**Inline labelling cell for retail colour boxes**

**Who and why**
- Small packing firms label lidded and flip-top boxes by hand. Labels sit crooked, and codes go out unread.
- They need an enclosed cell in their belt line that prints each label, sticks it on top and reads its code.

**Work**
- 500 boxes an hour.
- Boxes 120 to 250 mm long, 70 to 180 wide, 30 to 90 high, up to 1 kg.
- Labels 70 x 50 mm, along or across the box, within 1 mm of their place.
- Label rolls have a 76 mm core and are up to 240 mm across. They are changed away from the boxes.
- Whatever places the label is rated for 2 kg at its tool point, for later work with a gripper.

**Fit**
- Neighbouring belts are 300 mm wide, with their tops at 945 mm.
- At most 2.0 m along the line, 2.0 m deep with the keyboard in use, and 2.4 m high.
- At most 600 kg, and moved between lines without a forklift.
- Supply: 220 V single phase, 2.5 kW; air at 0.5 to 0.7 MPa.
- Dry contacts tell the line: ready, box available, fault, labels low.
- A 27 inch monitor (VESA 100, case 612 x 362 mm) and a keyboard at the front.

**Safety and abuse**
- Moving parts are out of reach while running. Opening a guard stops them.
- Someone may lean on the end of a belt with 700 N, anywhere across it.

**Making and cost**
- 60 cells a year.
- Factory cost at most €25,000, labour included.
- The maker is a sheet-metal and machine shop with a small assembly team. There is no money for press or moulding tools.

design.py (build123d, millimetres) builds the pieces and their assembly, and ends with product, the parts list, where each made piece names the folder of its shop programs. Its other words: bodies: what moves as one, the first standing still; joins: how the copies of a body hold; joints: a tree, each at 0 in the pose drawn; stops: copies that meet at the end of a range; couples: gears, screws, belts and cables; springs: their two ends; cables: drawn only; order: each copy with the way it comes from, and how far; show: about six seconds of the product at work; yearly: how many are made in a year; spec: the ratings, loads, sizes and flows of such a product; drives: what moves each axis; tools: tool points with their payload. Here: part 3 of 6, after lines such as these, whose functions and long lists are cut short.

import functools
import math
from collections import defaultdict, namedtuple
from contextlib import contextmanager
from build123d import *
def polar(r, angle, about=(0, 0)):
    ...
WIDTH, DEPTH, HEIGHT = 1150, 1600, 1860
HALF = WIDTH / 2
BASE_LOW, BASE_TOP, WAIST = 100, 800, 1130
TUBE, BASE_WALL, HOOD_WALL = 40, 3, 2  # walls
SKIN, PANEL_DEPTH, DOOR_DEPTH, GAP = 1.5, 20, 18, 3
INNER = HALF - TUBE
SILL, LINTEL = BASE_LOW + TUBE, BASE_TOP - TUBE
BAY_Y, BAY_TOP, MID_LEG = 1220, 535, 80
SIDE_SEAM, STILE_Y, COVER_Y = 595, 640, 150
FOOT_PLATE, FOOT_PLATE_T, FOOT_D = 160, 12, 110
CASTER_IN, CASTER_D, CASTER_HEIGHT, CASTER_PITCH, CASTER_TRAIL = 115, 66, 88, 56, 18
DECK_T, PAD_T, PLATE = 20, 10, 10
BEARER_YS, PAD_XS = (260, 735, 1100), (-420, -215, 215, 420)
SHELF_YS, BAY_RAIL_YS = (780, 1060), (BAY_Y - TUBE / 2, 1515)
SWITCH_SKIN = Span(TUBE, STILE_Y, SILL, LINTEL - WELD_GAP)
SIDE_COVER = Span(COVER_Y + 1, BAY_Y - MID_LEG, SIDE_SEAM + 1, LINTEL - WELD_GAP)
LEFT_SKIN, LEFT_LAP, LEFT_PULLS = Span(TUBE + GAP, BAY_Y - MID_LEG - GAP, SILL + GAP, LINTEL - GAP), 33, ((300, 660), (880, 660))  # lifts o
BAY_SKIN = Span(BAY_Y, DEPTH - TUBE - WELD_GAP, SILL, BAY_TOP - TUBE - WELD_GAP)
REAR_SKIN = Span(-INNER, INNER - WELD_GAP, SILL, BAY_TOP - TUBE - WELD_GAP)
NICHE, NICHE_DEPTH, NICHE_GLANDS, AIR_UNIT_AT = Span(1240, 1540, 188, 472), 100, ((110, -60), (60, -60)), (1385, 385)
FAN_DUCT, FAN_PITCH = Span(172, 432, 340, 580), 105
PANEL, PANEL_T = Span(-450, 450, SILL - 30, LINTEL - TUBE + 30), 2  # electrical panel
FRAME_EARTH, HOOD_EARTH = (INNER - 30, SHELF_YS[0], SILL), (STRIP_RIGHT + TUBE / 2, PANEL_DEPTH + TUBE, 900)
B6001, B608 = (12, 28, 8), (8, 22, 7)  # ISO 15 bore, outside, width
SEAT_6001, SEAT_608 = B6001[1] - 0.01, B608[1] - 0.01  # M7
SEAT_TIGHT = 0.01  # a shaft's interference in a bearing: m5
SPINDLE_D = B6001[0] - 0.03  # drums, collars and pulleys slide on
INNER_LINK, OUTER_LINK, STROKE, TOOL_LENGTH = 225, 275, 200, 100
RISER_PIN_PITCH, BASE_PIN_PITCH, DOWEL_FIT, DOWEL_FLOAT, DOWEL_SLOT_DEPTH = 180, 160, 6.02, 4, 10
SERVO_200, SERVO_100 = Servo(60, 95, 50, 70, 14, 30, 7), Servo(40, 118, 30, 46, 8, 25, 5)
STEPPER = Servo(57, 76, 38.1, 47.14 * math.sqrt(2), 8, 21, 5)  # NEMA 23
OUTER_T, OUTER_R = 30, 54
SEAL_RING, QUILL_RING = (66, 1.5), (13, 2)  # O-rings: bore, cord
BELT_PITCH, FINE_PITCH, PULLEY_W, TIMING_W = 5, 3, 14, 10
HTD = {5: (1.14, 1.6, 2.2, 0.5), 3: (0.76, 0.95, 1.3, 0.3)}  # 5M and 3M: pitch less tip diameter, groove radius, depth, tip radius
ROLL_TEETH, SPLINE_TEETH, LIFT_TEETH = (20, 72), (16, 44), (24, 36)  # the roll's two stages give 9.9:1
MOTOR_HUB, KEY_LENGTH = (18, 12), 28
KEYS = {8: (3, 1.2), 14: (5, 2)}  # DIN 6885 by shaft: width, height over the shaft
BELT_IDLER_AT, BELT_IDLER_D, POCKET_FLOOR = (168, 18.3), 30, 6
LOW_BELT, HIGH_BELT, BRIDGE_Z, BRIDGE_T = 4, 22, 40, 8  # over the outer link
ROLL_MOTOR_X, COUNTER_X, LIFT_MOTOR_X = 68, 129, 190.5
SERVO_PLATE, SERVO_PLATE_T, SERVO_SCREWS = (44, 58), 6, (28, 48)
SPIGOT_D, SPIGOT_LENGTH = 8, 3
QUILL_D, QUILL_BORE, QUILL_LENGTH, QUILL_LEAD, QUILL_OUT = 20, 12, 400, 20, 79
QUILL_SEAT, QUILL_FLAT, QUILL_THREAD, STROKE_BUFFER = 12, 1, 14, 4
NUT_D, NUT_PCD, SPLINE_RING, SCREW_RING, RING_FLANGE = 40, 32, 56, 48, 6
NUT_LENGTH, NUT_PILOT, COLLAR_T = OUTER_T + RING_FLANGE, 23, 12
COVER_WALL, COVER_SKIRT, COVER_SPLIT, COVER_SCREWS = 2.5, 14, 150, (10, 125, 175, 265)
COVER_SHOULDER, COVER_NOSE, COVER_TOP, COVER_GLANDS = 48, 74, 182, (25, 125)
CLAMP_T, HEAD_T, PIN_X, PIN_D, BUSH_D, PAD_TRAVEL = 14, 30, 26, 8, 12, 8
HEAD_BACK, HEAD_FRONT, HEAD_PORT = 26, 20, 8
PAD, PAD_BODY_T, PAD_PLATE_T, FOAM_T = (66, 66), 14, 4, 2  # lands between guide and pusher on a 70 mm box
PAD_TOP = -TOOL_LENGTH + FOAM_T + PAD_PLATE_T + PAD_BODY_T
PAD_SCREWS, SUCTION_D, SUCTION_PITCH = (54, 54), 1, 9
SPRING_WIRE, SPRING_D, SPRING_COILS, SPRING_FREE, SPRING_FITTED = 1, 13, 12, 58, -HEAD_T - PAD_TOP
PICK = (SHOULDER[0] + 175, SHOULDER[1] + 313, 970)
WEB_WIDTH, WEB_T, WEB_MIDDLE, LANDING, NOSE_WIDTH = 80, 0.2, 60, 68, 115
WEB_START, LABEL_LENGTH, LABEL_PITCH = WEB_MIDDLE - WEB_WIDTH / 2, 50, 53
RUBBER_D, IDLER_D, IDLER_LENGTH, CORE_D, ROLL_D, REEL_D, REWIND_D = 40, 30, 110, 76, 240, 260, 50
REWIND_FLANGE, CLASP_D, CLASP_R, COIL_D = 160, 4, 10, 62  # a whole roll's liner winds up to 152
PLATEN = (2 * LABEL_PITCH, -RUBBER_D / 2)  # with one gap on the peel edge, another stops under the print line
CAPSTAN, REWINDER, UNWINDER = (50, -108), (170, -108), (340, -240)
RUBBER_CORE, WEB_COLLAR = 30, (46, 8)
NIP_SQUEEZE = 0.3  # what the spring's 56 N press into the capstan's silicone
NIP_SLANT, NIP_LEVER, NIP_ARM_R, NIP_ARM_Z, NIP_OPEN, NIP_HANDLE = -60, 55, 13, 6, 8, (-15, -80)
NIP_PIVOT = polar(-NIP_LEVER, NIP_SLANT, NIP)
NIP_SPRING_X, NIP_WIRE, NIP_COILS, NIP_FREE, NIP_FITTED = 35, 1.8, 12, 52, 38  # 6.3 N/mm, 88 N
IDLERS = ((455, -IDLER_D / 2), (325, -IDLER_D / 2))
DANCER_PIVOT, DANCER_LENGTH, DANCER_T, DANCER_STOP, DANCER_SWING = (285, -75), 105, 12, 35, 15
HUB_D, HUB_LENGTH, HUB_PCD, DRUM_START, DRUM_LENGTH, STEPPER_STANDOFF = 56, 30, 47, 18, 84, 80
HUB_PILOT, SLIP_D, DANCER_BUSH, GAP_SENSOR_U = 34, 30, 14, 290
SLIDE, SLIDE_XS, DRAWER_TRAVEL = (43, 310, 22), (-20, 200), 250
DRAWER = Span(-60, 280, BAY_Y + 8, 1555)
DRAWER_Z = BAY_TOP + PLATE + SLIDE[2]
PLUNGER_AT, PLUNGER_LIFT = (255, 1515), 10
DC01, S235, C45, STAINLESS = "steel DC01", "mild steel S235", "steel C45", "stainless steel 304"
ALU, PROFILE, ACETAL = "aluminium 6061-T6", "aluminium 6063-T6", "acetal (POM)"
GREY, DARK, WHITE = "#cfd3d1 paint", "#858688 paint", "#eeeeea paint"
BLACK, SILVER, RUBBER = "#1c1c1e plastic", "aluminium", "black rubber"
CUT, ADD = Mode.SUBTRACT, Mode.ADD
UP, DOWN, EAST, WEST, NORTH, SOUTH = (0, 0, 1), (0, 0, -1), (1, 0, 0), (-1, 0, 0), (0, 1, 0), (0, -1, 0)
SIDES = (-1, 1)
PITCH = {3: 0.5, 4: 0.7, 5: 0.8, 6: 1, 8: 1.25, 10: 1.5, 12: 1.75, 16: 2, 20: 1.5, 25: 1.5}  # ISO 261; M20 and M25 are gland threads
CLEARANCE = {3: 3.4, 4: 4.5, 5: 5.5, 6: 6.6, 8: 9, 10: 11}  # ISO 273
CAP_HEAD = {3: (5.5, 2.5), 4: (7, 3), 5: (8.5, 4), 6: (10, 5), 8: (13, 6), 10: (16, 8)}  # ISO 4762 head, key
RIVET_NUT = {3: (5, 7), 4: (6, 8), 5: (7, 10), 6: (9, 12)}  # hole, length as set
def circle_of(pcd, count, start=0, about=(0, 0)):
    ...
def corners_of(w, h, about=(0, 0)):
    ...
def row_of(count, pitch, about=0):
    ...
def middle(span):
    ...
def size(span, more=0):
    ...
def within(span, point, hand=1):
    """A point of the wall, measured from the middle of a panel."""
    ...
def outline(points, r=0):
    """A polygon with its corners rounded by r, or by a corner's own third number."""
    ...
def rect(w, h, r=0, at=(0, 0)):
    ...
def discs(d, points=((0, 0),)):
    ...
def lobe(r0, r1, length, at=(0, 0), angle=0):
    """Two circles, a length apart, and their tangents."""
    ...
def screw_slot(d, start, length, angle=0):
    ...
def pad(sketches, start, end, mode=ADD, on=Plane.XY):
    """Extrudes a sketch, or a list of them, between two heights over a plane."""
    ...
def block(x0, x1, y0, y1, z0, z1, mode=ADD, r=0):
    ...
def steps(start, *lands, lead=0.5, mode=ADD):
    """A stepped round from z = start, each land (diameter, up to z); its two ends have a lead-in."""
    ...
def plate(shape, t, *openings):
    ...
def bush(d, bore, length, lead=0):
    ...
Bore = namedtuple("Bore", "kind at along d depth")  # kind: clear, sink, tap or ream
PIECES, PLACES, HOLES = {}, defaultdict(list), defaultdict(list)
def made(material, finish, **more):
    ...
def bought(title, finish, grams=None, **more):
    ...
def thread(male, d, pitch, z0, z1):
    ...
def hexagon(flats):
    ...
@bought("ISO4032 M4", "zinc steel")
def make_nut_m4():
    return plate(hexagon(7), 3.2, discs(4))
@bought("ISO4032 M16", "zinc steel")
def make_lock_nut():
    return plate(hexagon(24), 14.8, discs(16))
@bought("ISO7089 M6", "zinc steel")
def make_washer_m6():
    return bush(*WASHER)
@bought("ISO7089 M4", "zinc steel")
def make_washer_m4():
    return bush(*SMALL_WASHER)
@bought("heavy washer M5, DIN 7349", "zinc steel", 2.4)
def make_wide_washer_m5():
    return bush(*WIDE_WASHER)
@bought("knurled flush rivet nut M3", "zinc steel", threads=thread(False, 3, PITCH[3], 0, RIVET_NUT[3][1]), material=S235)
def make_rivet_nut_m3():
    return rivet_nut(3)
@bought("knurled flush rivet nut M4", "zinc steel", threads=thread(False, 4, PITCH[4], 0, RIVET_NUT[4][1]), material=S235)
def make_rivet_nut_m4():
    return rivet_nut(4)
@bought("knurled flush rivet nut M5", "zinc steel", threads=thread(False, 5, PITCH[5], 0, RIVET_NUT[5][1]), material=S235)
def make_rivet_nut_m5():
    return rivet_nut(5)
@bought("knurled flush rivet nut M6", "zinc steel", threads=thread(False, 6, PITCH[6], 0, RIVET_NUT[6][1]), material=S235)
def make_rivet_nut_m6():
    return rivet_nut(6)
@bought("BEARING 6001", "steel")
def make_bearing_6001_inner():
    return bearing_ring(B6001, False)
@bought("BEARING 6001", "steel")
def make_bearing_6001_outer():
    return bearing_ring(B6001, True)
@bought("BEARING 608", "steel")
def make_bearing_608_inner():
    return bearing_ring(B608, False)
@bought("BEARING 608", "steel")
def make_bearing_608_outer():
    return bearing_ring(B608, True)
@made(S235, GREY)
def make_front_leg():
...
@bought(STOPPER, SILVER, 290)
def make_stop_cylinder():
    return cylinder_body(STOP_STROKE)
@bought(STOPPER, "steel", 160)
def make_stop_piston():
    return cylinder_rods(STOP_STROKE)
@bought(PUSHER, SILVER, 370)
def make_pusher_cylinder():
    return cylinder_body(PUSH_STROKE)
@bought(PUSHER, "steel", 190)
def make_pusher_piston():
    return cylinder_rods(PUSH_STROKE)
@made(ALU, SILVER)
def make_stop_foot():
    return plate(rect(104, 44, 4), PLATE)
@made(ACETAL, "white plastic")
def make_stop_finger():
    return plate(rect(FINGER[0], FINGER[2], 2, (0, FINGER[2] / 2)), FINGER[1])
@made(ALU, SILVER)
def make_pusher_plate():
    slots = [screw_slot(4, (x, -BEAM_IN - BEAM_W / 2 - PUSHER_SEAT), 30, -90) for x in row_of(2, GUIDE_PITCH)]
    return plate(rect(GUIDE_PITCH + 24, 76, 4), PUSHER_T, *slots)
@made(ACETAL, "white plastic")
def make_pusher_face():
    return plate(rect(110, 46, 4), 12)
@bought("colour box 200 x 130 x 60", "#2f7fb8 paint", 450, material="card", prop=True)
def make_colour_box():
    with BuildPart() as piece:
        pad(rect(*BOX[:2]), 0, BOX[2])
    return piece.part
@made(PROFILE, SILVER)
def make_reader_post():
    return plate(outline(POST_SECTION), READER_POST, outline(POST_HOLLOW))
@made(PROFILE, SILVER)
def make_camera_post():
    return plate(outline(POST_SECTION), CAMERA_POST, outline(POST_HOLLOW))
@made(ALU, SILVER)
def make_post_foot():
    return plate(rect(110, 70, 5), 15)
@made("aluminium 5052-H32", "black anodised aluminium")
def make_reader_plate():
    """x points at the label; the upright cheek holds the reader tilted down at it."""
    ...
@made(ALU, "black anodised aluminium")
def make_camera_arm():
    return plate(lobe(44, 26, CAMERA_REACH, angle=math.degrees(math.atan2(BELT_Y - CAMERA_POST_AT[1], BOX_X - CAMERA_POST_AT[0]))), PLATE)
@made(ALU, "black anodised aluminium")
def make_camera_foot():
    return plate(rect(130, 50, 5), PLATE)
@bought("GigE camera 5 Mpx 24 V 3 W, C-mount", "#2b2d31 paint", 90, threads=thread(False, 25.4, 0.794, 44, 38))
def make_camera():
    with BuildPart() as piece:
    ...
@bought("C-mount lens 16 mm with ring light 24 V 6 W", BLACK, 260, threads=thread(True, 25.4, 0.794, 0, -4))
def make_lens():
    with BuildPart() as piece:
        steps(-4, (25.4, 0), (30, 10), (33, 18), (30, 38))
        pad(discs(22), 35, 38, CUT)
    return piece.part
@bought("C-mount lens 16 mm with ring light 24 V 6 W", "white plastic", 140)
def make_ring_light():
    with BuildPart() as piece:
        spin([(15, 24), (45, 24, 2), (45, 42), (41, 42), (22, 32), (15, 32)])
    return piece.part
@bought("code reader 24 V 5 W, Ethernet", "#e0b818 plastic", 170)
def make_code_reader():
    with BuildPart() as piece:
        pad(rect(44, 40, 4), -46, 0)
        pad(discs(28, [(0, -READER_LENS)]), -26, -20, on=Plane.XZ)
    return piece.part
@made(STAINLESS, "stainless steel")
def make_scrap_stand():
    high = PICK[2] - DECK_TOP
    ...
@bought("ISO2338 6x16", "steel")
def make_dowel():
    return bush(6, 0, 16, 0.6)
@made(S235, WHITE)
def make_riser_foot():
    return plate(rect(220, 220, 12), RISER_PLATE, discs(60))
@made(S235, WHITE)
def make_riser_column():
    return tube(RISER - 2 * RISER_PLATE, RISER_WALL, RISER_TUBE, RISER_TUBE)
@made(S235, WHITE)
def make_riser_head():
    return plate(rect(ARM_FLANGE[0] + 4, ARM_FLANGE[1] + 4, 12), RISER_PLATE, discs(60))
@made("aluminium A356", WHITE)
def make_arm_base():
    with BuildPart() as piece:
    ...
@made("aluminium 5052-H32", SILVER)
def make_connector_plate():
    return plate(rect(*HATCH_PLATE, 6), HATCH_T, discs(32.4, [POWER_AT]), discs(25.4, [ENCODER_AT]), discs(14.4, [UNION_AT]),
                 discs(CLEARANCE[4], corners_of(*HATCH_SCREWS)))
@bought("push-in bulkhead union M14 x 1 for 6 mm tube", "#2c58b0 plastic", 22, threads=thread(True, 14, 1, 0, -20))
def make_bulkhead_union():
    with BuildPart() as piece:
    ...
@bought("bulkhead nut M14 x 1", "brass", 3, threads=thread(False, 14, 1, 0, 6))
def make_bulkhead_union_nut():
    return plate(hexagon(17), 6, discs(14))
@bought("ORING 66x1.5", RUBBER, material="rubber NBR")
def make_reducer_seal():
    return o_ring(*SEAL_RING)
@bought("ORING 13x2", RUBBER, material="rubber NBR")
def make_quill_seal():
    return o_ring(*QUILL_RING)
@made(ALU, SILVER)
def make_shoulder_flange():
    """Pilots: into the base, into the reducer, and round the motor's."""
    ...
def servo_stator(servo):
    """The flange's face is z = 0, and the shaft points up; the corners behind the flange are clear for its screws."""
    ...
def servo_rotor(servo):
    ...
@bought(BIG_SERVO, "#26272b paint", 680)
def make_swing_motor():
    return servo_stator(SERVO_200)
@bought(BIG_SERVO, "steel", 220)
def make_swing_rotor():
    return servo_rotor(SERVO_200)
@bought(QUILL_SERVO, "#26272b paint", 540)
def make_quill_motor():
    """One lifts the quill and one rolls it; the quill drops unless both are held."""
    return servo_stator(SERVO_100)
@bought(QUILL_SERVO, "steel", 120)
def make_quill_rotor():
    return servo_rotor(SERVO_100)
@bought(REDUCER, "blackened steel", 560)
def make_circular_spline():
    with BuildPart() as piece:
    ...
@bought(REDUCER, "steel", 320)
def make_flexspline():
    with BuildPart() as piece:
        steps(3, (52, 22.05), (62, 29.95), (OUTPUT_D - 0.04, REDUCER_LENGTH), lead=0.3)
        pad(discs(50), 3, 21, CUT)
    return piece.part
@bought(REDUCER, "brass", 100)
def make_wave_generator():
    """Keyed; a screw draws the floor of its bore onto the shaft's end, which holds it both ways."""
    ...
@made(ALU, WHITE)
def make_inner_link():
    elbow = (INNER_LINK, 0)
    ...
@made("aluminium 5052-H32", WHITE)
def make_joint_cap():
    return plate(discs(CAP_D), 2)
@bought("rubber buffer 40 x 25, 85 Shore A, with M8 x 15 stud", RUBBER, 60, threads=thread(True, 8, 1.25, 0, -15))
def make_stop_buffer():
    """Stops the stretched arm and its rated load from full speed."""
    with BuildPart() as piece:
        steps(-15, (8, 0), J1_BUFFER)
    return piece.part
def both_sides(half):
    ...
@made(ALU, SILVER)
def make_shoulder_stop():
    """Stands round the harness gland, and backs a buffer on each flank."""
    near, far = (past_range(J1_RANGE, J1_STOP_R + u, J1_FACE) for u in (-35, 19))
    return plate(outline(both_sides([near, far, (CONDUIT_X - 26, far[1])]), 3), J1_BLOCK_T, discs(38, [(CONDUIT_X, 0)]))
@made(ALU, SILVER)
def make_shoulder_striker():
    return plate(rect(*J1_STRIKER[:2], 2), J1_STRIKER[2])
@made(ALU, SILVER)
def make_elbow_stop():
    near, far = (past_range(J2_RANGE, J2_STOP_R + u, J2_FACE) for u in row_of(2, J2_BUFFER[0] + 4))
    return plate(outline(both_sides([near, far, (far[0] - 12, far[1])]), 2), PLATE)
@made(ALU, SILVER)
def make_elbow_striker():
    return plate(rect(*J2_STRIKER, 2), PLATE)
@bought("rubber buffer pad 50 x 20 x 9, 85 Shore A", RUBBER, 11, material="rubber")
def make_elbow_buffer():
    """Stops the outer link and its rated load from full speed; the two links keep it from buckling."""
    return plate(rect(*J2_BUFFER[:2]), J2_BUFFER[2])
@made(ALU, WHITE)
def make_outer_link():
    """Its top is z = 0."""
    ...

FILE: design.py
@made(ALU, SILVER)
def make_motor_bridge():
    shape = outline([(42, -44, 6), (OUTER_LINK + 42, -44, 24), (OUTER_LINK + 42, 44, 24), (42, 44, 6)])
    return plate(shape, BRIDGE_T, discs(30, [(ROLL_MOTOR_X, 0)]), discs(46, [(LIFT_MOTOR_X, 0)]), discs(SCREW_RING, [(OUTER_LINK, 0)]),
                 rect(56, 56, 10, (COUNTER_X, 0)))


@made(ALU, SILVER)
def make_servo_plate():
    """Slides on the bridge to tension the belt, and lifts out with its motor and pulley."""
    return plate(rect(*SERVO_PLATE, 3), SERVO_PLATE_T, discs(SERVO_100.pilot), *[screw_slot(3, (x - 2, y), 4) for x, y in corners_of(*SERVO_SCREWS)])


@made(ALU, SILVER)
def make_bridge_post():
    """Its spigots sit in reamed seats of link and bridge, and so bring the two nuts of the quill in line."""
    with BuildPart() as piece:
        steps(-SPIGOT_LENGTH, (SPIGOT_D - 0.01, 0), (12, BRIDGE_Z), (SPIGOT_D - 0.01, BRIDGE_Z + SPIGOT_LENGTH), lead=0.3)
        pad(discs(CLEARANCE[5]), -SPIGOT_LENGTH, BRIDGE_Z + SPIGOT_LENGTH, CUT)
    return piece.part


def countershaft_key():
    wide, proud = KEYS[B608[0]]
    start = (LOW_BELT + HIGH_BELT + PULLEY_W - KEY_LENGTH + wide) / 2
    with BuildPart() as piece:
        pad(lobe(wide / 2, wide / 2, KEY_LENGTH - wide, (0, start), 90), B608[0] / 2 + proud - wide, B608[0] / 2 + proud, on=Plane.YZ)
    return piece.part


@bought("parallel key 3 x 3 x 28, DIN 6885 A", "steel", 2)
def make_countershaft_key():
    return countershaft_key()


@made(C45, "blackened steel")
def make_countershaft():
    with BuildPart() as piece:
        steps(-OUTER_T - 2, (12, -OUTER_T), (B608[0] + SEAT_TIGHT, 0), (B608[0], HIGH_BELT + PULLEY_W))
        add(countershaft_key(), mode=CUT)
    return piece.part


@made(ALU, SILVER)
def make_countershaft_spacer():
    return bush(12, B608[0] + 0.1, LOW_BELT)


@bought("timing pulley HTD 3M, 20 teeth, bore 8 with keyway", "steel", 38)
def make_roll_pulley():
    return flanged(ROLL_TEETH[0], SERVO_100.shaft, MOTOR_HUB, FINE_PITCH)


@bought("timing pulley HTD 3M, 72 teeth, bore 8 with keyway", SILVER, 130)
def make_counter_pulley():
    return toothed(ROLL_TEETH[1], B608[0], FINE_PITCH, keyed=True)


@bought("timing pulley HTD 5M, 16 teeth, bore 8 with keyway", "steel", 44)
def make_small_pulley():
    return flanged(SPLINE_TEETH[0], B608[0], (16, HIGH_BELT - LOW_BELT - PULLEY_W))


@bought("timing pulley HTD 5M, 24 teeth, bore 8 with keyway", SILVER, 42)
def make_lift_pulley():
    return flanged(LIFT_TEETH[0], SERVO_100.shaft, MOTOR_HUB)


@made(ALU, SILVER)
def make_spline_pulley():
    return toothed(SPLINE_TEETH[1], NUT_PILOT)


@made(ALU, SILVER)
def make_screw_pulley():
    return toothed(LIFT_TEETH[1], NUT_PILOT)


@bought("timing belt HTD 270-3M-10", RUBBER, 7, material="rubber")
def make_first_roll_belt():
    return timing_belt(*ROLL_TEETH, COUNTER_X - ROLL_MOTOR_X, FINE_PITCH)


@bought("timing belt HTD 450-5M-10", RUBBER, 17, material="rubber")
def make_second_roll_belt():
    t = HTD[BELT_PITCH][0]
    wheels = [((x, 0), tip_d(teeth) / 2) for x, teeth in zip((COUNTER_X, OUTER_LINK), SPLINE_TEETH)] + [(BELT_IDLER_AT, -BELT_IDLER_D / 2 - t)]
    with BuildPart() as piece:
        with BuildSketch():
            for side, mode in ((t, ADD), (0, CUT)):
                with BuildLine():
                    taut(wheels, side, closed=True)
                make_face(mode=mode)
        extrude(amount=TIMING_W)
    return piece.part


BELT_IDLER = "smooth belt idler 30 x 13 on two ball bearings, with M6 stud"


@bought(BELT_IDLER, "steel", 18, threads=thread(True, 6, 1, 0, -11))
def make_tensioner_stud():
    with BuildPart() as piece:
        steps(-11, (6, 0), (14, 4), (18, 10), (14, PULLEY_W))
        pad(hexagon(5), PULLEY_W - 4, PULLEY_W, CUT)
    return piece.part


@bought(BELT_IDLER, SILVER, 28)
def make_tensioner_wheel():
    with BuildPart() as piece:
        steps(0.5, (BELT_IDLER_D, PULLEY_W - 0.5))
        steps(0, (14.1, 3.95), (18.1, 10.05), (14.1, PULLEY_W), lead=0, mode=CUT)
    return piece.part


TENSIONER_POST = OUTER_T - POCKET_FLOOR + LOW_BELT


@made(ALU, SILVER)
def make_tensioner_post():
    """Slides on the floor of the link's pocket, which takes up or lets out 1.6 mm of belt."""
    return bush(16, 0, TENSIONER_POST, 0.5)


@bought("timing belt HTD 320-5M-10", RUBBER, 12, material="rubber")
def make_lift_belt():
    return timing_belt(*LIFT_TEETH, OUTER_LINK - LIFT_MOTOR_X)


SCREW_SPLINE = "ball screw spline 20 x 20, hollow, 400 long, both nuts in angular contact rings with wipers"


@bought(SCREW_SPLINE, "steel", 630, threads=thread(False, QUILL_THREAD, 1, QUILL_LENGTH, QUILL_LENGTH - QUILL_SEAT))
def make_quill():
    with BuildPart() as piece:
        steps(0, (QUILL_D, QUILL_LENGTH))  # 20 h7
        pad([discs(QUILL_BORE), discs(3, circle_of(QUILL_D + 1, 3))], 0, QUILL_LENGTH, CUT)
        pad(discs(QUILL_THREAD), QUILL_LENGTH - QUILL_SEAT, QUILL_LENGTH, CUT)  # M14 x 1
        block(-QUILL_D, QUILL_FLAT - QUILL_D / 2, -QUILL_D / 2, QUILL_D / 2, 0, QUILL_SEAT, CUT)  # clocks the head
    return piece.part


def nut_ring(d, flange_z):
    with BuildPart() as piece:
        steps(0, (d - 0.04, NUT_LENGTH))
        pad(discs(d + 18), flange_z, flange_z + RING_FLANGE)
        steps(0, (NUT_D + 0.1, 8), (NUT_D + 3.1, NUT_LENGTH - 8), (NUT_D + 0.1, NUT_LENGTH), lead=0, mode=CUT)
    return piece.part


def turning_nut(splined):
    with BuildPart() as piece:
        steps(0, (NUT_D, 8.05), (NUT_D + 3, NUT_LENGTH - 8.05), (NUT_D, NUT_LENGTH + LOW_BELT), (NUT_PILOT - 0.04, NUT_LENGTH + LOW_BELT + 3), lead=0.3)
        pad(discs(QUILL_D + 0.1), 0, NUT_LENGTH + LOW_BELT + 3, CUT)
        if splined:
            pad(discs(2.9, circle_of(QUILL_D + 1, 3)), 2, NUT_LENGTH)
    return piece.part


@bought(SCREW_SPLINE, "blackened steel", 300)
def make_spline_ring():
    return nut_ring(SPLINE_RING, 0)


@bought(SCREW_SPLINE, "steel", 210)
def make_spline_nut():
    return turning_nut(True)


@bought(SCREW_SPLINE, "blackened steel", 200)
def make_screw_ring():
    return nut_ring(SCREW_RING, NUT_LENGTH - BRIDGE_T - RING_FLANGE)


@bought(SCREW_SPLINE, "steel", 210)
def make_ball_nut():
    return turning_nut(False)


def slit_collar(t, back):
    """A block round the quill, slit toward +x, where its pinch screw crosses."""
    shape = outline([(-back, -19, 10), (22, -19, 3), (22, 19, 3), (-back, 19, 10)])
    return plate(shape, t, discs(QUILL_D), rect(30, 3.4, at=(15, 0)))


@made(ALU, "black anodised aluminium")
def make_stroke_collar():
    return slit_collar(COLLAR_T, 17)


@made(ALU, "black anodised aluminium")
def make_quill_clamp():
    return slit_collar(CLAMP_T, 24)


@bought("rubber buffer ring 34 x 4 for a 20 mm shaft, 90 Shore A", RUBBER, 3, material="rubber")
def make_stroke_buffer():
    """Lies against a stroke collar, and lands on the steel face of a nut."""
    return bush(34, QUILL_D - 0.6, STROKE_BUFFER)


SWIVEL, SWIVEL_PORT = "sealed rotary push-in elbow M14 x 1 for 6 mm tube, for vacuum", 12


@bought(SWIVEL, "chrome", 20, threads=thread(True, QUILL_THREAD, 1, 0, -8))
def make_rotary_stem():
    """Seals on the quill's upper end: the quill's own bore carries the vacuum down."""
    with BuildPart() as piece:
        steps(-8, (QUILL_THREAD, 0), (10, 19), (14, 21))
        pad(hexagon(17), 0, 5)
        pad(discs(6), -8, SWIVEL_PORT + 3, CUT)
        pad(discs(4, [(0, SWIVEL_PORT)]), -6, 6, CUT, Plane.YZ)
    return piece.part


@bought(SWIVEL, "#2c58b0 plastic", 10)
def make_rotary_elbow():
    with BuildPart() as piece:
        steps(5.05, (18, 18.95))
        pad(discs(12, [(0, SWIVEL_PORT)]), -22, 0, on=Plane.YZ)
        steps(5, (10.05, SWIVEL_PORT - 2.5), (14, SWIVEL_PORT + 2.5), (10.05, 19), lead=0, mode=CUT)
        for d, end in ((6, -10), (4, 0)):
            pad(discs(d, [(0, SWIVEL_PORT)]), -22, end, CUT, Plane.YZ)
    return piece.part


@functools.cache
def cover_body(wall):
    """Sections from the skirt up: height, rear end, nose and half width. The nose falls away in front of the motors."""
    r = OUTER_R + 0.3 + COVER_WALL
    nose = OUTER_LINK + r
    with BuildPart() as piece:
        pad(lobe(r - wall, r - wall, OUTER_LINK), -COVER_SKIRT, COVER_SHOULDER)
        for rows in ([(COVER_SHOULDER, -r, nose, r), (COVER_NOSE - 12, 1 - r, nose - 5, r - 1), (COVER_NOSE - wall, 3 - r, nose - 16, r - 3)],
                     [(COVER_NOSE - wall, 3 - r, OUTER_LINK - 48, r - 3), (COVER_TOP - 40, 14 - r, OUTER_LINK - 52, r - 6),
                      (COVER_TOP - 10, 28 - r, OUTER_LINK - 57, r - 12), (COVER_TOP - wall, 42 - r, OUTER_LINK - 67, r - 22)]):
            loft([Pos(0, 0, z) * lobe(half - wall, half - wall, x1 - x0 - 2 * half, (x0 + half, 0)).face() for z, x0, x1, half in rows])
    return piece.part


def cover(x0, x1):
    with BuildPart() as piece:
        add(cover_body(0))
        add(cover_body(COVER_WALL), mode=CUT)
        block(x0, x1, -100, 100, -COVER_SKIRT - 1, COVER_TOP + 1, Mode.INTERSECT)
        pad(discs(SCREW_RING + 2, [(OUTER_LINK, 0)]), COVER_NOSE - 10, COVER_NOSE + 1, CUT)
        pad([discs(d, [(x, 0)]) for x, d in zip(COVER_GLANDS, (25.4, 20.4))], COVER_TOP - 10, COVER_TOP + 1, CUT)
    return piece.part


@made("PA12", WHITE)
def make_elbow_cover():
    return cover(-100, COVER_SPLIT - 0.25)


@made("PA12", WHITE)
def make_nose_cover():
    return cover(COVER_SPLIT + 0.25, OUTER_LINK + 100)


# ---------------------------------------------------------------- pieces: labelling head
PINS = [(0, side * PIN_X) for side in SIDES]


@made(ALU, "black anodised aluminium")
def make_head_plate():
    """The quill's end is piloted in it on an O-ring; a cross hole leads the vacuum out at the front."""
    seal_floor = HEAD_T - QUILL_SEAT - 0.8 * QUILL_RING[1]
    with BuildPart() as piece:
        pad(outline(both_sides([(HEAD_FRONT, 20), (12, 42), (-12, 42), (-HEAD_BACK, 20)]), 6), 0, HEAD_T)
        pad(discs(BUSH_D, PINS), 0, HEAD_T, CUT)
        steps(HEAD_PORT - 3, (6, seal_floor), (QUILL_RING[0] + 2 * QUILL_RING[1], HEAD_T - QUILL_SEAT), (QUILL_D, HEAD_T), lead=0, mode=CUT)
        pad(discs(4.2, [(0, HEAD_PORT)]), 0, HEAD_FRONT, CUT, Plane.YZ)
    return piece.part


@bought("sintered bronze bush 8 x 12 x 30", "bronze", 13)
def make_guide_bush():
    return bush(BUSH_D + 0.04, PIN_D, HEAD_T, 0.3)


@made("alloy steel 42CrMo4", "steel")
def make_guide_pin():
    """Its foot stands on the pad, guides the spring and ends the travel; the groove takes a DIN 6799 clip."""
    with BuildPart() as piece:
        steps(PAD_TOP, (10.5, -HEAD_T - PAD_TRAVEL), (PIN_D - 0.05, 0), (6, 0.75), (PIN_D - 0.05, 3.5))
    return piece.part


@bought("DIN6799 6", "blackened steel")
def make_pin_clip():
    return plate(discs(12), 0.7, discs(6), rect(8, 5.2, at=(4, 0)))


@made("spring steel", "steel")
def make_pad_spring():
    return bush(SPRING_D, SPRING_D - 2 * SPRING_WIRE, SPRING_FITTED)


@made(ALU, "black anodised aluminium")
def make_pad_body():
    with BuildPart() as piece:
        pad(rect(*PAD[::-1], 4), 0, PAD_BODY_T)
        pad(rect(42, 40, 7), 0, 4, CUT)  # vacuum chamber
    return piece.part


SUCTION = [(x, y) for x in row_of(4, SUCTION_PITCH) for y in row_of(5, SUCTION_PITCH)]


@made(ALU, "black anodised aluminium")
def make_suction_plate():
    return plate(rect(*PAD[::-1], 4), PAD_PLATE_T, discs(SUCTION_D, SUCTION))


@made("silicone", "#c9572f plastic")
def make_pad_face():
    return plate(rect(*PAD[::-1], 4), FOAM_T, discs(3, SUCTION))


@bought("push-in fitting M5 for 6 mm tube", "#2c58b0 plastic", 5, threads=thread(True, 5, 0.8, 0, -5))
def make_tube_fitting():
    with BuildPart() as piece:
        steps(-5, (5, 0), (11, 18))
        steps(-5, (2.5, 6), (6, 18), lead=0, mode=CUT)
    return piece.part


@bought("push-in elbow M5 for 6 mm tube", "#2c58b0 plastic", 6, threads=thread(True, 5, 0.8, 0, -5))
def make_pad_elbow():
    with BuildPart() as piece:
        steps(-5, (5, 0), (12, 17))
        pad(discs(11, [(0, 10)]), 0, 20, on=Plane.YZ)
        pad(discs(2.5), -5, 11, CUT)
        for d, start in ((6, 8), (4, -2)):
            pad(discs(d, [(0, 10)]), start, 20, CUT, Plane.YZ)
    return piece.part


# ---------------------------------------------------------------- pieces: feeder
FEEDER_FOOT = DRAWER_Z + PLATE - PICK[2]
DANCER = (DANCER_PIVOT[0] + DANCER_LENGTH, DANCER_PIVOT[1])
SPINDLES = (PLATEN, CAPSTAN, REWINDER, UNWINDER, NIP_PIVOT)
RUNNER = "telescopic slide 43 x 310, 250 travel"


@bought(RUNNER, "zinc steel", 900)
def make_slide_rail():
    wide, long, high = SLIDE
    with BuildPart() as piece:
        block(-wide / 2, wide / 2, 0, long, 0, high - 3)
        block(-15.1, 15.1, 3, long, 8.9, 15.1, CUT)
        block(-12.1, 12.1, 3, long, 4, high, CUT)
        block(9, 12.1, DRAWER_TRAVEL + 13, long, 4, 8.5)  # end stop
    return piece.part


@bought(RUNNER, "zinc steel", 600)
def make_slide_runner():
    wide, long, high = SLIDE
    with BuildPart() as piece:
        block(-12, 12, 3, long, 9, high)
        block(-15, 15, 3, long, 9, 15)
        block(9, 12, 3, 13, 4.5, 9)
        pad(discs(13, SLIDE_SCREWS), 9, high, CUT)  # way for the key
    return piece.part


SLIDE_SCREWS = [(0, y) for y in row_of(3, 125, SLIDE[1] / 2)]

@made(ALU, SILVER)
def make_drawer_plate():
    return plate(rect(*size(DRAWER), 8), PLATE, lobe(12, 12, 70, within(DRAWER, (100, DRAWER.v1 - 25))))


PLUNGER = "index plunger M16, pin 8, with return spring"


@bought(PLUNGER, "blackened steel", 45, threads=thread(True, 16, 2, 0, -PLATE))
def make_plunger_body():
    with BuildPart() as piece:
        steps(-PLATE, (16, 0), (18, 26))
        pad(hexagon(19), 0, 8)
        steps(-PLATE, (8.1, 4), (12.1, 8 + PLUNGER_LIFT), (8.1, 26), lead=0, mode=CUT)
    return piece.part


@bought(PLUNGER, BLACK, 40)
def make_plunger_pin():
    with BuildPart() as piece:
        steps(-PLATE - SLIDE[2] - 7, (7.95, 4), (12, 8), (7.95, 27), (14, 38), (28, 48), lead=1)
    return piece.part


@made(ALU, SILVER)
def make_feeder_plate():
    front, rear = PLATEN[0] - 42, PLATEN[0] + 153
    shape = outline([(160, FEEDER_FOOT, 2), (480, FEEDER_FOOT, 2), (480, 30), (rear, 30), (rear, 155), (front, 155), (front, 3), (-72, 3),
                     (-72, -168), (160, -168)], 8)
    return plate(shape, PLATE, discs(HUB_PILOT + 0.3, SPINDLES), rect(70, 150, 15, (245, -260)), rect(70, 150, 15, (425, -260)))


@made(ALU, SILVER)
def make_feeder_gusset():
    return plate(outline([(0, 0), (66, 0), (66, 20), (20, 110), (0, 110)], 2), PLATE)


@made(ALU, SILVER)
def make_spindle_hub():
    """Its pilot enters the feeder plate at z = 0; both seats take a 6001 bearing."""
    with BuildPart() as piece:
        steps(-HUB_LENGTH, (38, -6), (HUB_D, 0), (HUB_PILOT, 3))
        steps(-HUB_LENGTH, (SEAT_6001, B6001[2] - HUB_LENGTH), (24, 3 - B6001[2]), (SEAT_6001, 3), mode=CUT)
    return piece.part


@made(C45, "blackened steel")
def make_spindle():
    with BuildPart() as piece:
        steps(-PLATE - HUB_LENGTH - 26, (SPINDLE_D, -PLATE - HUB_LENGTH), (B6001[0] + SEAT_TIGHT, 3 - PLATE), (16, 6),
              (SPINDLE_D, DRUM_START + DRUM_LENGTH - 2))
    return piece.part


@bought("shaft collar 12", "blackened steel", 25)
def make_spindle_collar():
    with BuildPart() as piece:
        steps(0, (24, PULLEY_W - 1), (16.5, PULLEY_W))
        pad(discs(B6001[0]), 0, PULLEY_W, CUT)
    return piece.part


@made(ALU, SILVER)
def make_slip_pulley():
    with BuildPart() as piece:
        steps(0, (SLIP_D + 4, 2), (SLIP_D, PULLEY_W - 3), (SLIP_D + 4, PULLEY_W - 1), (16.5, PULLEY_W), lead=0.3)
        pad(discs(B6001[0]), 0, PULLEY_W, CUT)
    return piece.part


@bought("elastic flat belt 8 x 1.2, endless 320", "#d9822b plastic", 4, material="rubber")
def make_slip_belt():
    return belt(SLIP_D, SLIP_D, REWINDER[0] - CAPSTAN[0], 1.2, 8)


def drum(d):
    """Sits against the spindle's shoulder; its set screw is in the neck."""
    with BuildPart() as piece:
        steps(6, (26, DRUM_START), (d, DRUM_START + DRUM_LENGTH))
        pad(discs(B6001[0]), 6, DRUM_START + DRUM_LENGTH, CUT)
    return piece.part


COVERED = "silicone covered roller 40 x 84, bore 12"


@bought(COVERED, SILVER, 150)
def make_rubber_roller():
    return drum(RUBBER_CORE)


@bought(COVERED, "#2a8fd0 plastic", 52, material="silicone")
def make_roller_cover():
    return bush(RUBBER_D, RUBBER_CORE, DRUM_LENGTH)


@made(ACETAL, BLACK)
def make_rewind_drum():
    return drum(REWIND_D)


@made(ACETAL, BLACK)
def make_reel_hub():
    """For a 3 inch label core, whose bore is 75.5 at least. It is shorter than the core, so that the knob clamps the roll between the flanges."""
    end = WEB_START + WEB_WIDTH
    with BuildPart() as piece:
        steps(6, (26, WEB_START), (CORE_D - 0.8, end - 4), (26, end + 1.5))
        pad(discs(B6001[0]), 6, end + 1.5, CUT)
    return piece.part


CLASP_HALF, CLASP_TIP, CLASP_TOP = (REWIND_D + CLASP_D) / 2 - 0.2, DRUM_START - 5, DRUM_START + DRUM_LENGTH + 22


@made(STAINLESS, "stainless steel", flexible=True)
def make_rewind_clasp():
    """Its sprung legs pinch the liner's end to the drum, and their tips sit in the flange. Pulled out, it leaves the coil 2 mm loose."""
    with BuildPart() as piece:
        with BuildLine(Plane.XZ):
            FilletPolyline((-CLASP_HALF, CLASP_TIP), (-CLASP_HALF, CLASP_TOP), (CLASP_HALF, CLASP_TOP), (CLASP_HALF, CLASP_TIP), radius=CLASP_R)
        with BuildSketch(Plane((-CLASP_HALF, 0, CLASP_TIP))):
            Circle(CLASP_D / 2)
        sweep()
    return piece.part


@bought("coil of spent liner", "#f1e6a8 plastic", 60, material="card", prop=True)
def make_liner_coil():
    """Its first turn lies under the clasp's legs, and the others over them."""
    with BuildPart() as piece:
        pad(discs(COIL_D), 0, WEB_WIDTH)
        pad([lobe(REWIND_D / 2, CLASP_D / 2, CLASP_HALF, angle=a) for a in (0, 180)], 0, WEB_WIDTH, CUT)
        add(bush(REWIND_D + 2 * WEB_T, REWIND_D, WEB_WIDTH))
    return piece.part


@bought("knurled knob 42 with M6 x 16 stud", BLACK, 30, threads=thread(True, 6, 1, 0, -16))
def make_reel_knob():
    with BuildPart() as piece:
        steps(-16, (6, 0), (34, 5), (24, 12), (42, 24))
        pad(discs(6, circle_of(45, 12)), 12, 24, CUT)
    return piece.part


@bought("spring plunger M8 with acetal nose, 5 N, with locking patch", "blackened steel", 6, threads=thread(True, 8, 1.25, -PLATE, 12))
def make_reel_brake():
    """Drags on the reel's flange, so that the roll doesn't run on."""
    with BuildPart() as piece:
        steps(-PLATE, (8, 12), (4, WEB_START - 3))
        pad(hexagon(4), -PLATE, 3 - PLATE, CUT)
    return piece.part


@made("aluminium 5052-H32", SILVER)
def make_reel_flange():
    near, far = CORE_D / 2 + 12, REEL_D / 2 - 18
    windows = [outline([polar(near, a - 14), polar(far, a - 22), polar(far + 4, a), polar(far, a + 22), polar(near, a + 14)], 6) for a in range(0, 360, 60)]
    return plate(discs(REEL_D), 3, discs(26.4), *windows)


@made("aluminium 5052-H32", SILVER)
def make_rewind_flange():
    return plate(discs(REWIND_FLANGE), 3, discs(26.4), discs(CLASP_D + 0.5, circle_of(2 * CLASP_HALF, 2, 90)))


@bought("roll of labels 70 x 50, core 76", "white plastic", 2400, material="card", prop=True)
def make_label_roll():
    return bush(ROLL_D, CORE_D, WEB_WIDTH)


WEB_WAY = [(UNWINDER, ROLL_D / 2), (IDLERS[0], IDLER_D / 2), (DANCER, -IDLER_D / 2 - WEB_T), (IDLERS[1], IDLER_D / 2), ((0, -0.5), 0.5),
           (CAPSTAN, RUBBER_D / 2 - NIP_SQUEEZE), (REWINDER, COIL_D / 2)]


@bought("label liner 80 wide", "#f1e6a8 plastic", 12, material="card", flexible=True, prop=True)
def make_label_web():
    with BuildPart() as piece:
        with BuildSketch():
            with BuildLine():
                for a, b in zip(taut(WEB_WAY, 0), taut(WEB_WAY, WEB_T)):
                    Line(a, b)
            make_face()
        extrude(amount=WEB_WIDTH / 2, both=True)
    return piece.part


@made(ACETAL, "white plastic")
def make_idler():
    return bush(IDLER_D, 12, IDLER_LENGTH, 0.5)


@made(ALU, "black anodised aluminium")
def make_web_collar():
    """Set on an idler 0.3 from the web's edge."""
    return bush(WEB_COLLAR[0], IDLER_D + 0.1, WEB_COLLAR[1], 0.5)


@made(C45, "blackened steel")
def make_nip_shaft():
    with BuildPart() as piece:
        steps(-PLATE - HUB_LENGTH - PULLEY_W, (SPINDLE_D, -PLATE - HUB_LENGTH), (B6001[0] + SEAT_TIGHT, 3 - PLATE), (16, NIP_ARM_Z),
              (SPIGOT_D - 0.01, NIP_ARM_Z + DANCER_T - 1))
    return piece.part


@made(ALU, "black anodised aluminium")
def make_nip_arm():
    """A bell crank: the nip roller along x, and a handle that lifts it 7 mm off the capstan for threading."""
    with BuildPart() as piece:
        with BuildSketch():
            add(lobe(NIP_ARM_R, NIP_ARM_R, NIP_LEVER))
            add(lobe(NIP_ARM_R, 9, math.hypot(*NIP_HANDLE), angle=math.degrees(math.atan2(*NIP_HANDLE[::-1]))))
            fillet(vertices().sort_by_distance((NIP_ARM_R, -NIP_ARM_R, 0))[0], 9)
        extrude(amount=DANCER_T)
        pad(discs(SPIGOT_D), 0, DANCER_T, CUT)
    return piece.part


NIP_SEAT_Y = -NIP_ARM_R - NIP_FITTED
NIP_SEAT_SCREWS = [(x, NIP_SEAT_Y - 8) for x in (NIP_SPRING_X - 12, NIP_LEVER)]


@made(ALU, SILVER)
def make_nip_seat():
    """Backs the spring; its finger stops the opened arm."""
    x0, x1, x2 = NIP_SPRING_X - 20, NIP_LEVER - 7, NIP_LEVER + 7
    back, tip = NIP_SEAT_Y - 16, round(-NIP_ARM_R - NIP_LEVER * math.sin(math.radians(NIP_OPEN)), 2)
    return plate(outline([(x0, back), (x2, back), (x2, tip), (x1, tip), (x1, NIP_SEAT_Y, 5.5), (x0, NIP_SEAT_Y)], 2), NIP_ARM_Z + DANCER_T - 1)


@made("spring steel", "steel")
def make_nip_spring():
    return bush(SPRING_D, SPRING_D - 2 * NIP_WIRE, NIP_FITTED)


@bought("cylinder handle 18 x 60 with M6 x 10 stud", BLACK, 22, threads=thread(True, 6, 1, 0, -10))
def make_nip_handle():
    with BuildPart() as piece:
        steps(-10, (6, 0), (14, 8), (18, 60), lead=0.6)
    return piece.part


def headed_pin(d, length):
    with BuildPart() as piece:
        steps(0, (d - 0.1, length + 0.4), (d + 6, length + 4))
    return piece.part


@made("stainless steel 303", "stainless steel")
def make_idler_pin():
    return headed_pin(12, IDLER_LENGTH)


@made("stainless steel 303", "stainless steel")
def make_dancer_pin():
    return headed_pin(12, DANCER_T)


@bought("polymer plain bush 12 x 14 x 12", "#e6dfa8 plastic", 1)
def make_dancer_bush():
    return bush(DANCER_BUSH + 0.04, 12, DANCER_T, 0.3)


@made(ALU, "black anodised aluminium")
def make_dancer_arm():
    """A second pin in its curved slot ends the swing both ways."""
    with BuildSketch() as slot:
        with BuildLine(mode=Mode.PRIVATE) as swing:
            CenterArc((0, 0), DANCER_STOP, -DANCER_SWING, DANCER_SWING)
        SlotArc(swing.edge(), 12)
    return plate(lobe(26, 13, DANCER_LENGTH), DANCER_T, discs(DANCER_BUSH), slot.sketch)


PEEL_SECTION = [(0, 0), (0, -1), (20, -PLATE), (54, -PLATE), (54, 0)]


@made(ALU, SILVER)
def make_peel_plate():
    return plate(outline(PEEL_SECTION), NOSE_WIDTH)


@made(ALU, "#3b4a44 paint")
def make_landing_plate():
    """Ridged and coated with PTFE, so that the label's glue doesn't take."""
    with BuildPart() as piece:
        block(0, NOSE_WIDTH, -LANDING / 2, LANDING / 2, -PLATE - 2, 0)
        pad([rect(6.5, LANDING, at=(x, 0)) for x in row_of(11, 8, WEB_MIDDLE)], -1, 0, CUT)
    return piece.part


PRINTER = "thermal transfer print module 108 mm, 12 dots/mm, 24 V 70 W, with ribbon drive, web pulse and start inputs"


@bought(PRINTER, "#45484f paint", 2600)
def make_print_module():
    """Its origin is the print line."""
    with BuildPart() as piece:
        pad(rect(180, 136, 10, (PRINTER_U, 80)), 0, 14)
        pad(outline([(-19, 10), (-4, WEB_T), (6, WEB_T), (43, 12), (43, 26), (-19, 26)]), 12, NOSE_WIDTH)  # print head
        pad([discs(25, RIBBON_SPOOLS), discs(8, [(-27, 40), (63, 24)]), rect(16, 12, 2, (7, 48))], 14, NOSE_WIDTH)
        pad(discs(12, [(7, z) for z in (40, 85)]), -44, -26, on=Plane.XZ)  # pressure springs
        pad(lobe(7, 4, 44, (7, 48), 20), NOSE_WIDTH, NOSE_WIDTH + 5)  # lifting handle
    return piece.part


PRINTER_U, RIBBON_SPOOLS = 55, [(11, 108), (99, 88)]


@bought(PRINTER, BLACK, 220)
def make_ribbon_roll():
    return bush(64, 25, DRUM_LENGTH + 6)


@bought("fork sensor for label gaps 24 V 1 W", "#a3171f plastic", 55)
def make_gap_sensor():
    """The liner slides on its lower leg."""
    with BuildPart() as piece:
        pad(rect(14, 36, 2), 0, 90)
        pad(rect(14, 3, at=(0, 1.5)), 14, 90, CUT)
    return piece.part


FEED_MOTOR = "stepper motor NEMA 23, 24 V 3 A, 1.9 N m"


@bought(FEED_MOTOR, "#26272b paint", 880)
def make_feed_motor():
    return servo_stator(STEPPER)


@bought(FEED_MOTOR, "steel", 160)
def make_feed_rotor():
    return servo_rotor(STEPPER)


@made(ALU, SILVER)
def make_motor_standoff():
    return bush(10, 0, STEPPER_STANDOFF, 0.5)


@bought("beam coupling 25 x 25, bores 8 and 12", SILVER, 24)
def make_feed_coupling():
    with BuildPart() as piece:
        steps(0, (25, 25))
        steps(0, (STEPPER.shaft, 12.5), (B6001[0], 25), mode=CUT)
    return piece.part


# ---------------------------------------------------------------- layout: how pieces are placed, in the order of assembly
# Endless belts go in as "wound"; they are slipped over their wheels slack, and then tensioned
# All screws and set screws of conveyors, arm, head and feeder go in with medium threadlocker.
BODIES, JOINS, ORDER = defaultdict(list, frame=[]), [], []
JOINTS, STOPS, COUPLES, DRIVES, SPRINGS, STRAPS = [], [], [], [], [], []
DATUMS, BENCHES, BODY_OF = [Location()], [ORDER], {}
WAY_OUT, FROM_ABOVE, FLIP = [], (0, 0, 1500), Rot(180, 0, 0)


def numbers(vector):
    return tuple(round(v, 6) + 0.0 for v in vector)


def moved_point(place, p):
    return numbers((place * Pos(*p)).position)


def turned(place, way):
    return numbers((place * Pos(*way)).position - place.position)


def facing(at, z, x=None):
    return Plane(at, x_dir=x, z_dir=z).location


def place_of(copy):
    piece, _, number = copy.rpartition("-")
    return PLACES[piece][int(number) - 1]


@contextmanager
def datum(place):
    """What follows is measured from this place."""
    DATUMS.append(DATUMS[-1] * place)
    yield
    DATUMS.pop()


@contextmanager
def brought_in(*moves):
    """What follows has these further moves between its place and the open, in the cell's own directions."""
    WAY_OUT.extend(moves)
    yield
    WAY_OUT.clear()


def approach(way, travel, path=None):
    if path or WAY_OUT:
        return {"path": [turned(DATUMS[-1], move) for move in path or [Vector(way) * travel]] + WAY_OUT}
    return {"in_place": way} if isinstance(way, str) else {"from": turned(DATUMS[-1], way), "travel": travel}


@contextmanager
def bench(name, way=UP, travel=300, path=None):
    """What follows is built aside, and goes in as one."""
    BENCHES.append([])
    yield
    built = BENCHES.pop()
    BENCHES[-1] += [{"group": name, "steps": built}, {"put": ["@" + name], **approach(way, travel, path)}]


def copy_of(piece, place, body):
    PLACES[piece].append(DATUMS[-1] * place)
    copy = f"{piece}-{len(PLACES[piece])}"
    BODIES[body].append(copy)
    BODY_OF[copy] = body
    return copy


def step(copies, way, travel, path=None):
    BENCHES[-1].append({"put": copies, **(approach(way, travel, path) if BENCHES[-1] else {})})
    return copies


def fit(piece, place=Location(), way=UP, travel=60, body="frame", path=None, **joins):
    """Puts one copy in from a side; weld=, press= and the like name what it is joined to."""
    copy, = step([copy_of(piece, place, body)], way, travel, path)
    for how, others in joins.items():
        JOINS.extend([copy, other, how] for other in ([others] if isinstance(others, str) else others))
    return copy


def fit_unit(parts, place=Location(), way=UP, travel=60):
    """Puts the parts of a bought unit in together: each is (piece, body) or (piece, body, its own place)."""
    return step([copy_of(piece, place * own[0] if own else place, body) for piece, body, *own in parts], way, travel)


def bore(copy, kind, d, depth, points, z=0, on=Location()):
    """Holes in a copy's piece, going down from height z of a plane."""
    to_piece = place_of(copy).inverse() * DATUMS[-1] * on
    holes = HOLES[copy.rpartition("-")[0]]
    for x, y in points:
        hole = Bore(kind, tuple(round(v, 3) for v in moved_point(to_piece, (x, y, z))), turned(to_piece, DOWN), d, round(depth, 2))
        if hole not in holes:
            holes.append(hole)

def fasteners(kind, d, length, points, z, on, body):
    piece = f"{kind} screw M{d}x{length}"
    standard = {"Cap": "ISO4762", "Button": "ISO7380", "Set": "ISO4026"}[kind]
    PIECES[piece] = {"bought": f"{standard} M{d}x{length}"}
    return step([copy_of(piece, on * Pos(x, y, z), body) for x, y in points], turned(on, UP), length + 5)


def puts(stage, copy):
    return copy in stage.get("put", ()) or any(puts(inner, copy) for inner in stage.get("steps", ()))


def rivet_nuts(d, points, z, wall, on=Location()):
    """Threads in sheet or tube that is too thin to tap; its face lies on height z of a plane."""
    bore(wall, "clear", *RIVET_NUT[d], points, z, on)
    nuts = step([copy_of(f"Rivet nut m{d}", on * Pos(x, y, z) * FLIP, BODY_OF[wall]) for x, y in points], turned(on, UP), RIVET_NUT[d][1] + 5)
    JOINS.extend([nut, wall, "crimp"] for nut in nuts)


def sheet_screw(d, length, points, z, grip, through, wall, on=Location(), kind="Cap"):
    """Screws into rivet nuts, which are set before the piece that covers them goes in."""
    stages = BENCHES[-1]
    rivet_nuts(d, points, z - grip, wall, on)
    stages.insert(next(k for k, stage in enumerate(stages) if puts(stage, through)), stages.pop())
    bore(through, "clear", CLEARANCE[d], grip, points, z, on)
    return fasteners(kind, d, length, points, z, on, BODY_OF[wall])


def screw(d, length, points, z, grip, through, into, on=Location(), kind="Cap", sink=0):
    """Screws with their heads on height z of a plane: clear through the grip, tapped beyond it; sink is a counterbore."""
    for copy in [through] if isinstance(through, str) else through:
        bore(copy, "clear", CLEARANCE[d], grip, points, z, on)
        if sink:
            bore(copy, "sink", math.ceil(CAP_HEAD[d][0] + 0.6), sink, points, z + sink, on)
    bore(into, "tap", d, length - grip + 2 * PITCH[d], points, z - grip, on)
    return fasteners(kind, d, length, points, z, on, BODY_OF[into])


def set_screw(hub, d, length, shaft_d, hub_d, z, angle=0, flat=0):
    """A radial screw in a hub, its tip on the shaft or on a flat so deep; z and angle are the hub's own."""
    with datum(DATUMS[-1].inverse() * place_of(hub) * Rot(0, 0, angle) * facing((0, 0, z), EAST)):
        bore(hub, "tap", d, (hub_d - shaft_d) / 2, [(0, 0)], hub_d / 2)
        screws = fasteners("Set", d, length, [(0, 0)], shaft_d / 2 - flat + length, Location(), BODY_OF[hub])
    BENCHES[-1][-1]["travel"] = hub_d / 2 + 5
    return screws[0]


def dowels(points, z, lower):
    """Pins pressed half into the piece under the datum; its mate has a hole for the first and a slot for the second."""
    bore(lower, "ream", 6, DECK_T, points, z)
    for x, y in points:
        fit("Dowel", Pos(x, y, z - 8), press=lower)


def dowel_holes(points, z, upper, t):
    bore(upper, "ream", DOWEL_FIT, t, [(x, -y) for x, y in points], -z, FLIP)


def joint(name, kind, on, moves, at, axis, limits=None, **more):
    JOINTS.append({"name": name, "type": kind, "on": on, "moves": moves, "at": moved_point(DATUMS[-1], at),
                   "axis": turned(DATUMS[-1], axis), **({"range": list(limits)} if limits else {}), **more})


def stop(name, at, *between):
    STOPS.append({"joint": name, "at": at, "between": list(between)})


def bearing(number, place, housing, body, way=UP, travel=30):
    """Presses a bearing into its seat, and gives its inner ring."""
    outer, inner = fit_unit([(f"Bearing {number} outer", BODY_OF[housing]), (f"Bearing {number} inner", body)], place, way, travel)
    JOINS.append([outer, housing, "press"])
    return inner


# ---------------------------------------------------------------- layout: base
# On each wall x runs along it, y up and z outward.
FRONT, REAR = facing((0, 0, 0), SOUTH, EAST), facing((0, DEPTH, 0), NORTH, WEST)
WALLS = {1: facing((HALF, 0, 0), EAST, NORTH), -1: facing((-HALF, 0, 0), WEST, SOUTH)}
RIGHT = WALLS[1]
TURN_OVER = Rot(0, 180, 0)


def on_wall(wall, span, hand=1):
    return wall * Pos(hand * middle(span)[0], middle(span)[1])


def across(half, y, z):
    return facing((-half, y, z), EAST, NORTH)


def rearward(x, y, z):
    return facing((x, y, z), NORTH, EAST)


def gland(at, wall, body="frame", way_out=(), piece="Gland", nut=None):
    fit(piece, Pos(*at), body=body)
    with brought_in(*way_out):
        fit(nut or f"{piece} nut", Pos(*at, -wall - 6), DOWN, 15, body)


def fan_seat(hand):
    return on_wall(Pos(0, 0, -SKIN - PANEL_DEPTH), FAN_DUCT, hand) * TURN_OVER


def weld_base():
    x, t = HALF - TUBE / 2, TUBE / 2
    low, top, bay = BASE_LOW + t, BASE_TOP - t, BAY_TOP - t
    long = {-1: fit("Long rail", rearward(-x, TUBE, low))}
    floor_rails = [fit("Cross rail", across(INNER, y, low), weld=long[-1]) for y in (BEARER_YS[0], *SHELF_YS)]
    long[1] = fit("Long rail", rearward(x, TUBE, low), weld=floor_rails)
    front, rear, mid, tops, bays, stiles = {}, {}, {}, {}, {}, {}
    for s in SIDES:
        inward = Rot(0, 0, 90 - 90 * s)
        front[s] = fit("Front leg", Pos(s * x, t, BASE_LOW) * inward, SOUTH, weld=long[s])
        rear[s] = fit("Rear leg", Pos(s * x, DEPTH - t, BASE_LOW), NORTH, weld=long[s])
        mid[s] = fit("Middle leg", Pos(s * x, BAY_Y - MID_LEG / 2, SILL), weld=long[s])
        bays[s] = fit("Bay rail", rearward(s * x, BAY_Y, bay), (s, 0, 0), weld=[mid[s], rear[s]])
        tops[s] = fit("Top rail", rearward(s * x, TUBE, top), weld=[front[s], mid[s]])
        stiles[s] = fit("Mullion", Pos(s * INNER, STILE_Y, SILL) * Rot(0, 0, 90 * s), (s, 0, 0), 80, weld=[long[s], tops[s]])
    fronts = [fit("Front rail", across(INNER, t, z), SOUTH, weld=front.values()) for z in (low, top)]
    rear_low = fit("Front rail", across(INNER, DEPTH - t, low), NORTH, weld=rear.values())
    fit("Mullion", Pos(0, TUBE, SILL), SOUTH, 80, weld=fronts)
    for y, ends in zip((*BAY_RAIL_YS, DEPTH - t), (mid, bays, rear)):
        fit("Bay cross rail", across(INNER, y, bay), travel=400, weld=ends.values())
    fit("Shelf", Pos(0, sum(SHELF_YS) / 2, SILL), travel=700, weld=floor_rails[1:])
    for y in BEARER_YS:
        bearer = fit("Deck bearer", across(HALF - 5, y, LINTEL - t), EAST, WIDTH + 50, weld=tops.values())
        bore(bearer, "clear", 12, BASE_WALL, [(u, y) for u in PAD_XS], LINTEL)
        for u in PAD_XS:
            fit("Deck pad", Pos(u, y, LINTEL), weld=bearer)
    for corner, leg, rail in zip(CORNERS, (front[-1], front[1], rear[1], rear[-1]), (long[-1], long[1], long[1], long[-1])):
        fit("Foot plate", corner, DOWN, weld=[leg, rail])
    fit("Floor sheet", Pos(0, DEPTH / 2, BASE_LOW - SKIN), DOWN, weld=long.values())

    # The skins are stitch welded into the frame by their flanges.
    with datum(RIGHT), bench("switch skin", UP, 80):
        skin = fit("Switch skin", Pos(*middle(SWITCH_SKIN)), weld=[front[1], long[1]])
        fit("Fan duct", fan_seat(1), DOWN, weld=skin)
    fit("Side cover", on_wall(RIGHT, SIDE_COVER), EAST, weld=[mid[1], stiles[1]])
    with datum(RIGHT), bench("air niche", UP, 150):
        skin = fit("Niche skin", Pos(*middle(BAY_SKIN)), weld=[mid[1], long[1]])
        fit("Niche box", Pos(*middle(NICHE), -SKIN - NICHE_DEPTH) * TURN_OVER, DOWN, weld=skin)
    fit("Bay skin", on_wall(WALLS[-1], BAY_SKIN, -1), WEST, weld=[mid[-1], long[-1]])
    fit("Rear skin", on_wall(REAR, REAR_SKIN), NORTH, weld=[rear[1], rear_low])
    fit("Earth stud", Pos(*FRAME_EARTH), travel=800, weld=floor_rails[1])


CORNERS = [Pos(x, y, BASE_LOW - FOOT_PLATE_T) * Rot(0, 0, 90 * k) for k, (x, y) in enumerate(((-HALF, 0), (HALF, 0), (HALF, DEPTH), (-HALF, DEPTH)))]


def fit_feet():
    for k, corner in enumerate(CORNERS):
        foot_plate, stem = f"Foot plate-{k + 1}", (TUBE / 2, TUBE / 2)
        with datum(corner):
            with datum(Pos(CASTER_IN, CASTER_IN) * Rot(0, 0, 180 - 90 * k)):
                axle = facing((CASTER_TRAIL, 0, CASTER_D / 2 - CASTER_HEIGHT), NORTH)
                fork, _ = fit_unit([("Caster fork", "frame"), ("Caster wheel", "frame", axle)], way=DOWN)  # they swivel and roll
                screw(8, 16, corners_of(CASTER_PITCH, CASTER_PITCH), 4, 4, fork, foot_plate, FLIP)
            bore(foot_plate, "tap", 16, FOOT_PLATE_T, [stem], FOOT_PLATE_T)
            with bench(f"foot {k + 1}", DOWN, 90):
                fit_unit([("Levelling foot", "frame"), ("Foot pad", "frame")], Pos(*stem, FOOT_PLATE_T - BASE_LOW))
                fit("Lock nut", Pos(*stem, -14.8), travel=90)


PANEL_FACE = on_wall(Pos(0, BEARER_YS[0] - TUBE / 2 - PANEL_T) * FRONT, PANEL)
RAIL_ROWS = ([("Speed controller", -320), ("Speed controller", -240), ("Speed controller", -160), ("Power supply", -40), ("Contactor", 80),
              ("Contactor", 160), ("Mains filter", 240), ("Breaker", 320), *[("Branch breaker c2", u) for u in row_of(3, 80, -200)],
              ("Branch breaker c6", -90), ("Branch breaker c6", 283), ("Branch breaker c10", 120)],
             [("Stepper driver", -360), ("Network switch", -280), ("Logic controller", -80), ("Safety relay", 120), ("Terminal block", 280)])
COMPUTER_X, CONTROLLER_X = 230, -200


def fit_left_skin():
    with bench("left skin", UP, 120):
        skin = fit("Left skin", on_wall(Location(), LEFT_SKIN, -1))
        duct = fit("Fan duct", fan_seat(-1), DOWN, weld=skin)
        fit("Earth stud", Pos(-SHELF_YS[0], SILL + 80, -SKIN) * FLIP, DOWN, weld=skin)
        with datum(fan_seat(-1)):
            sheet_screw(4, 35, corners_of(FAN_PITCH, FAN_PITCH), 25, 25, fit("Fan"), duct)
        for u, v in LEFT_PULLS:
            with datum(Pos(-u, v) * Rot(0, 0, 90)):
                fit_pull("frame", skin, (0, 0))
    for rail, v in (("Long rail-1", BASE_LOW + TUBE / 2), ("Top rail-1", BASE_TOP - TUBE / 2)):
        sheet_screw(5, 12, [(u, v) for u in row_of(3, 490, -middle(LEFT_SKIN)[0])], 0, SKIN, skin, rail, kind="Button")
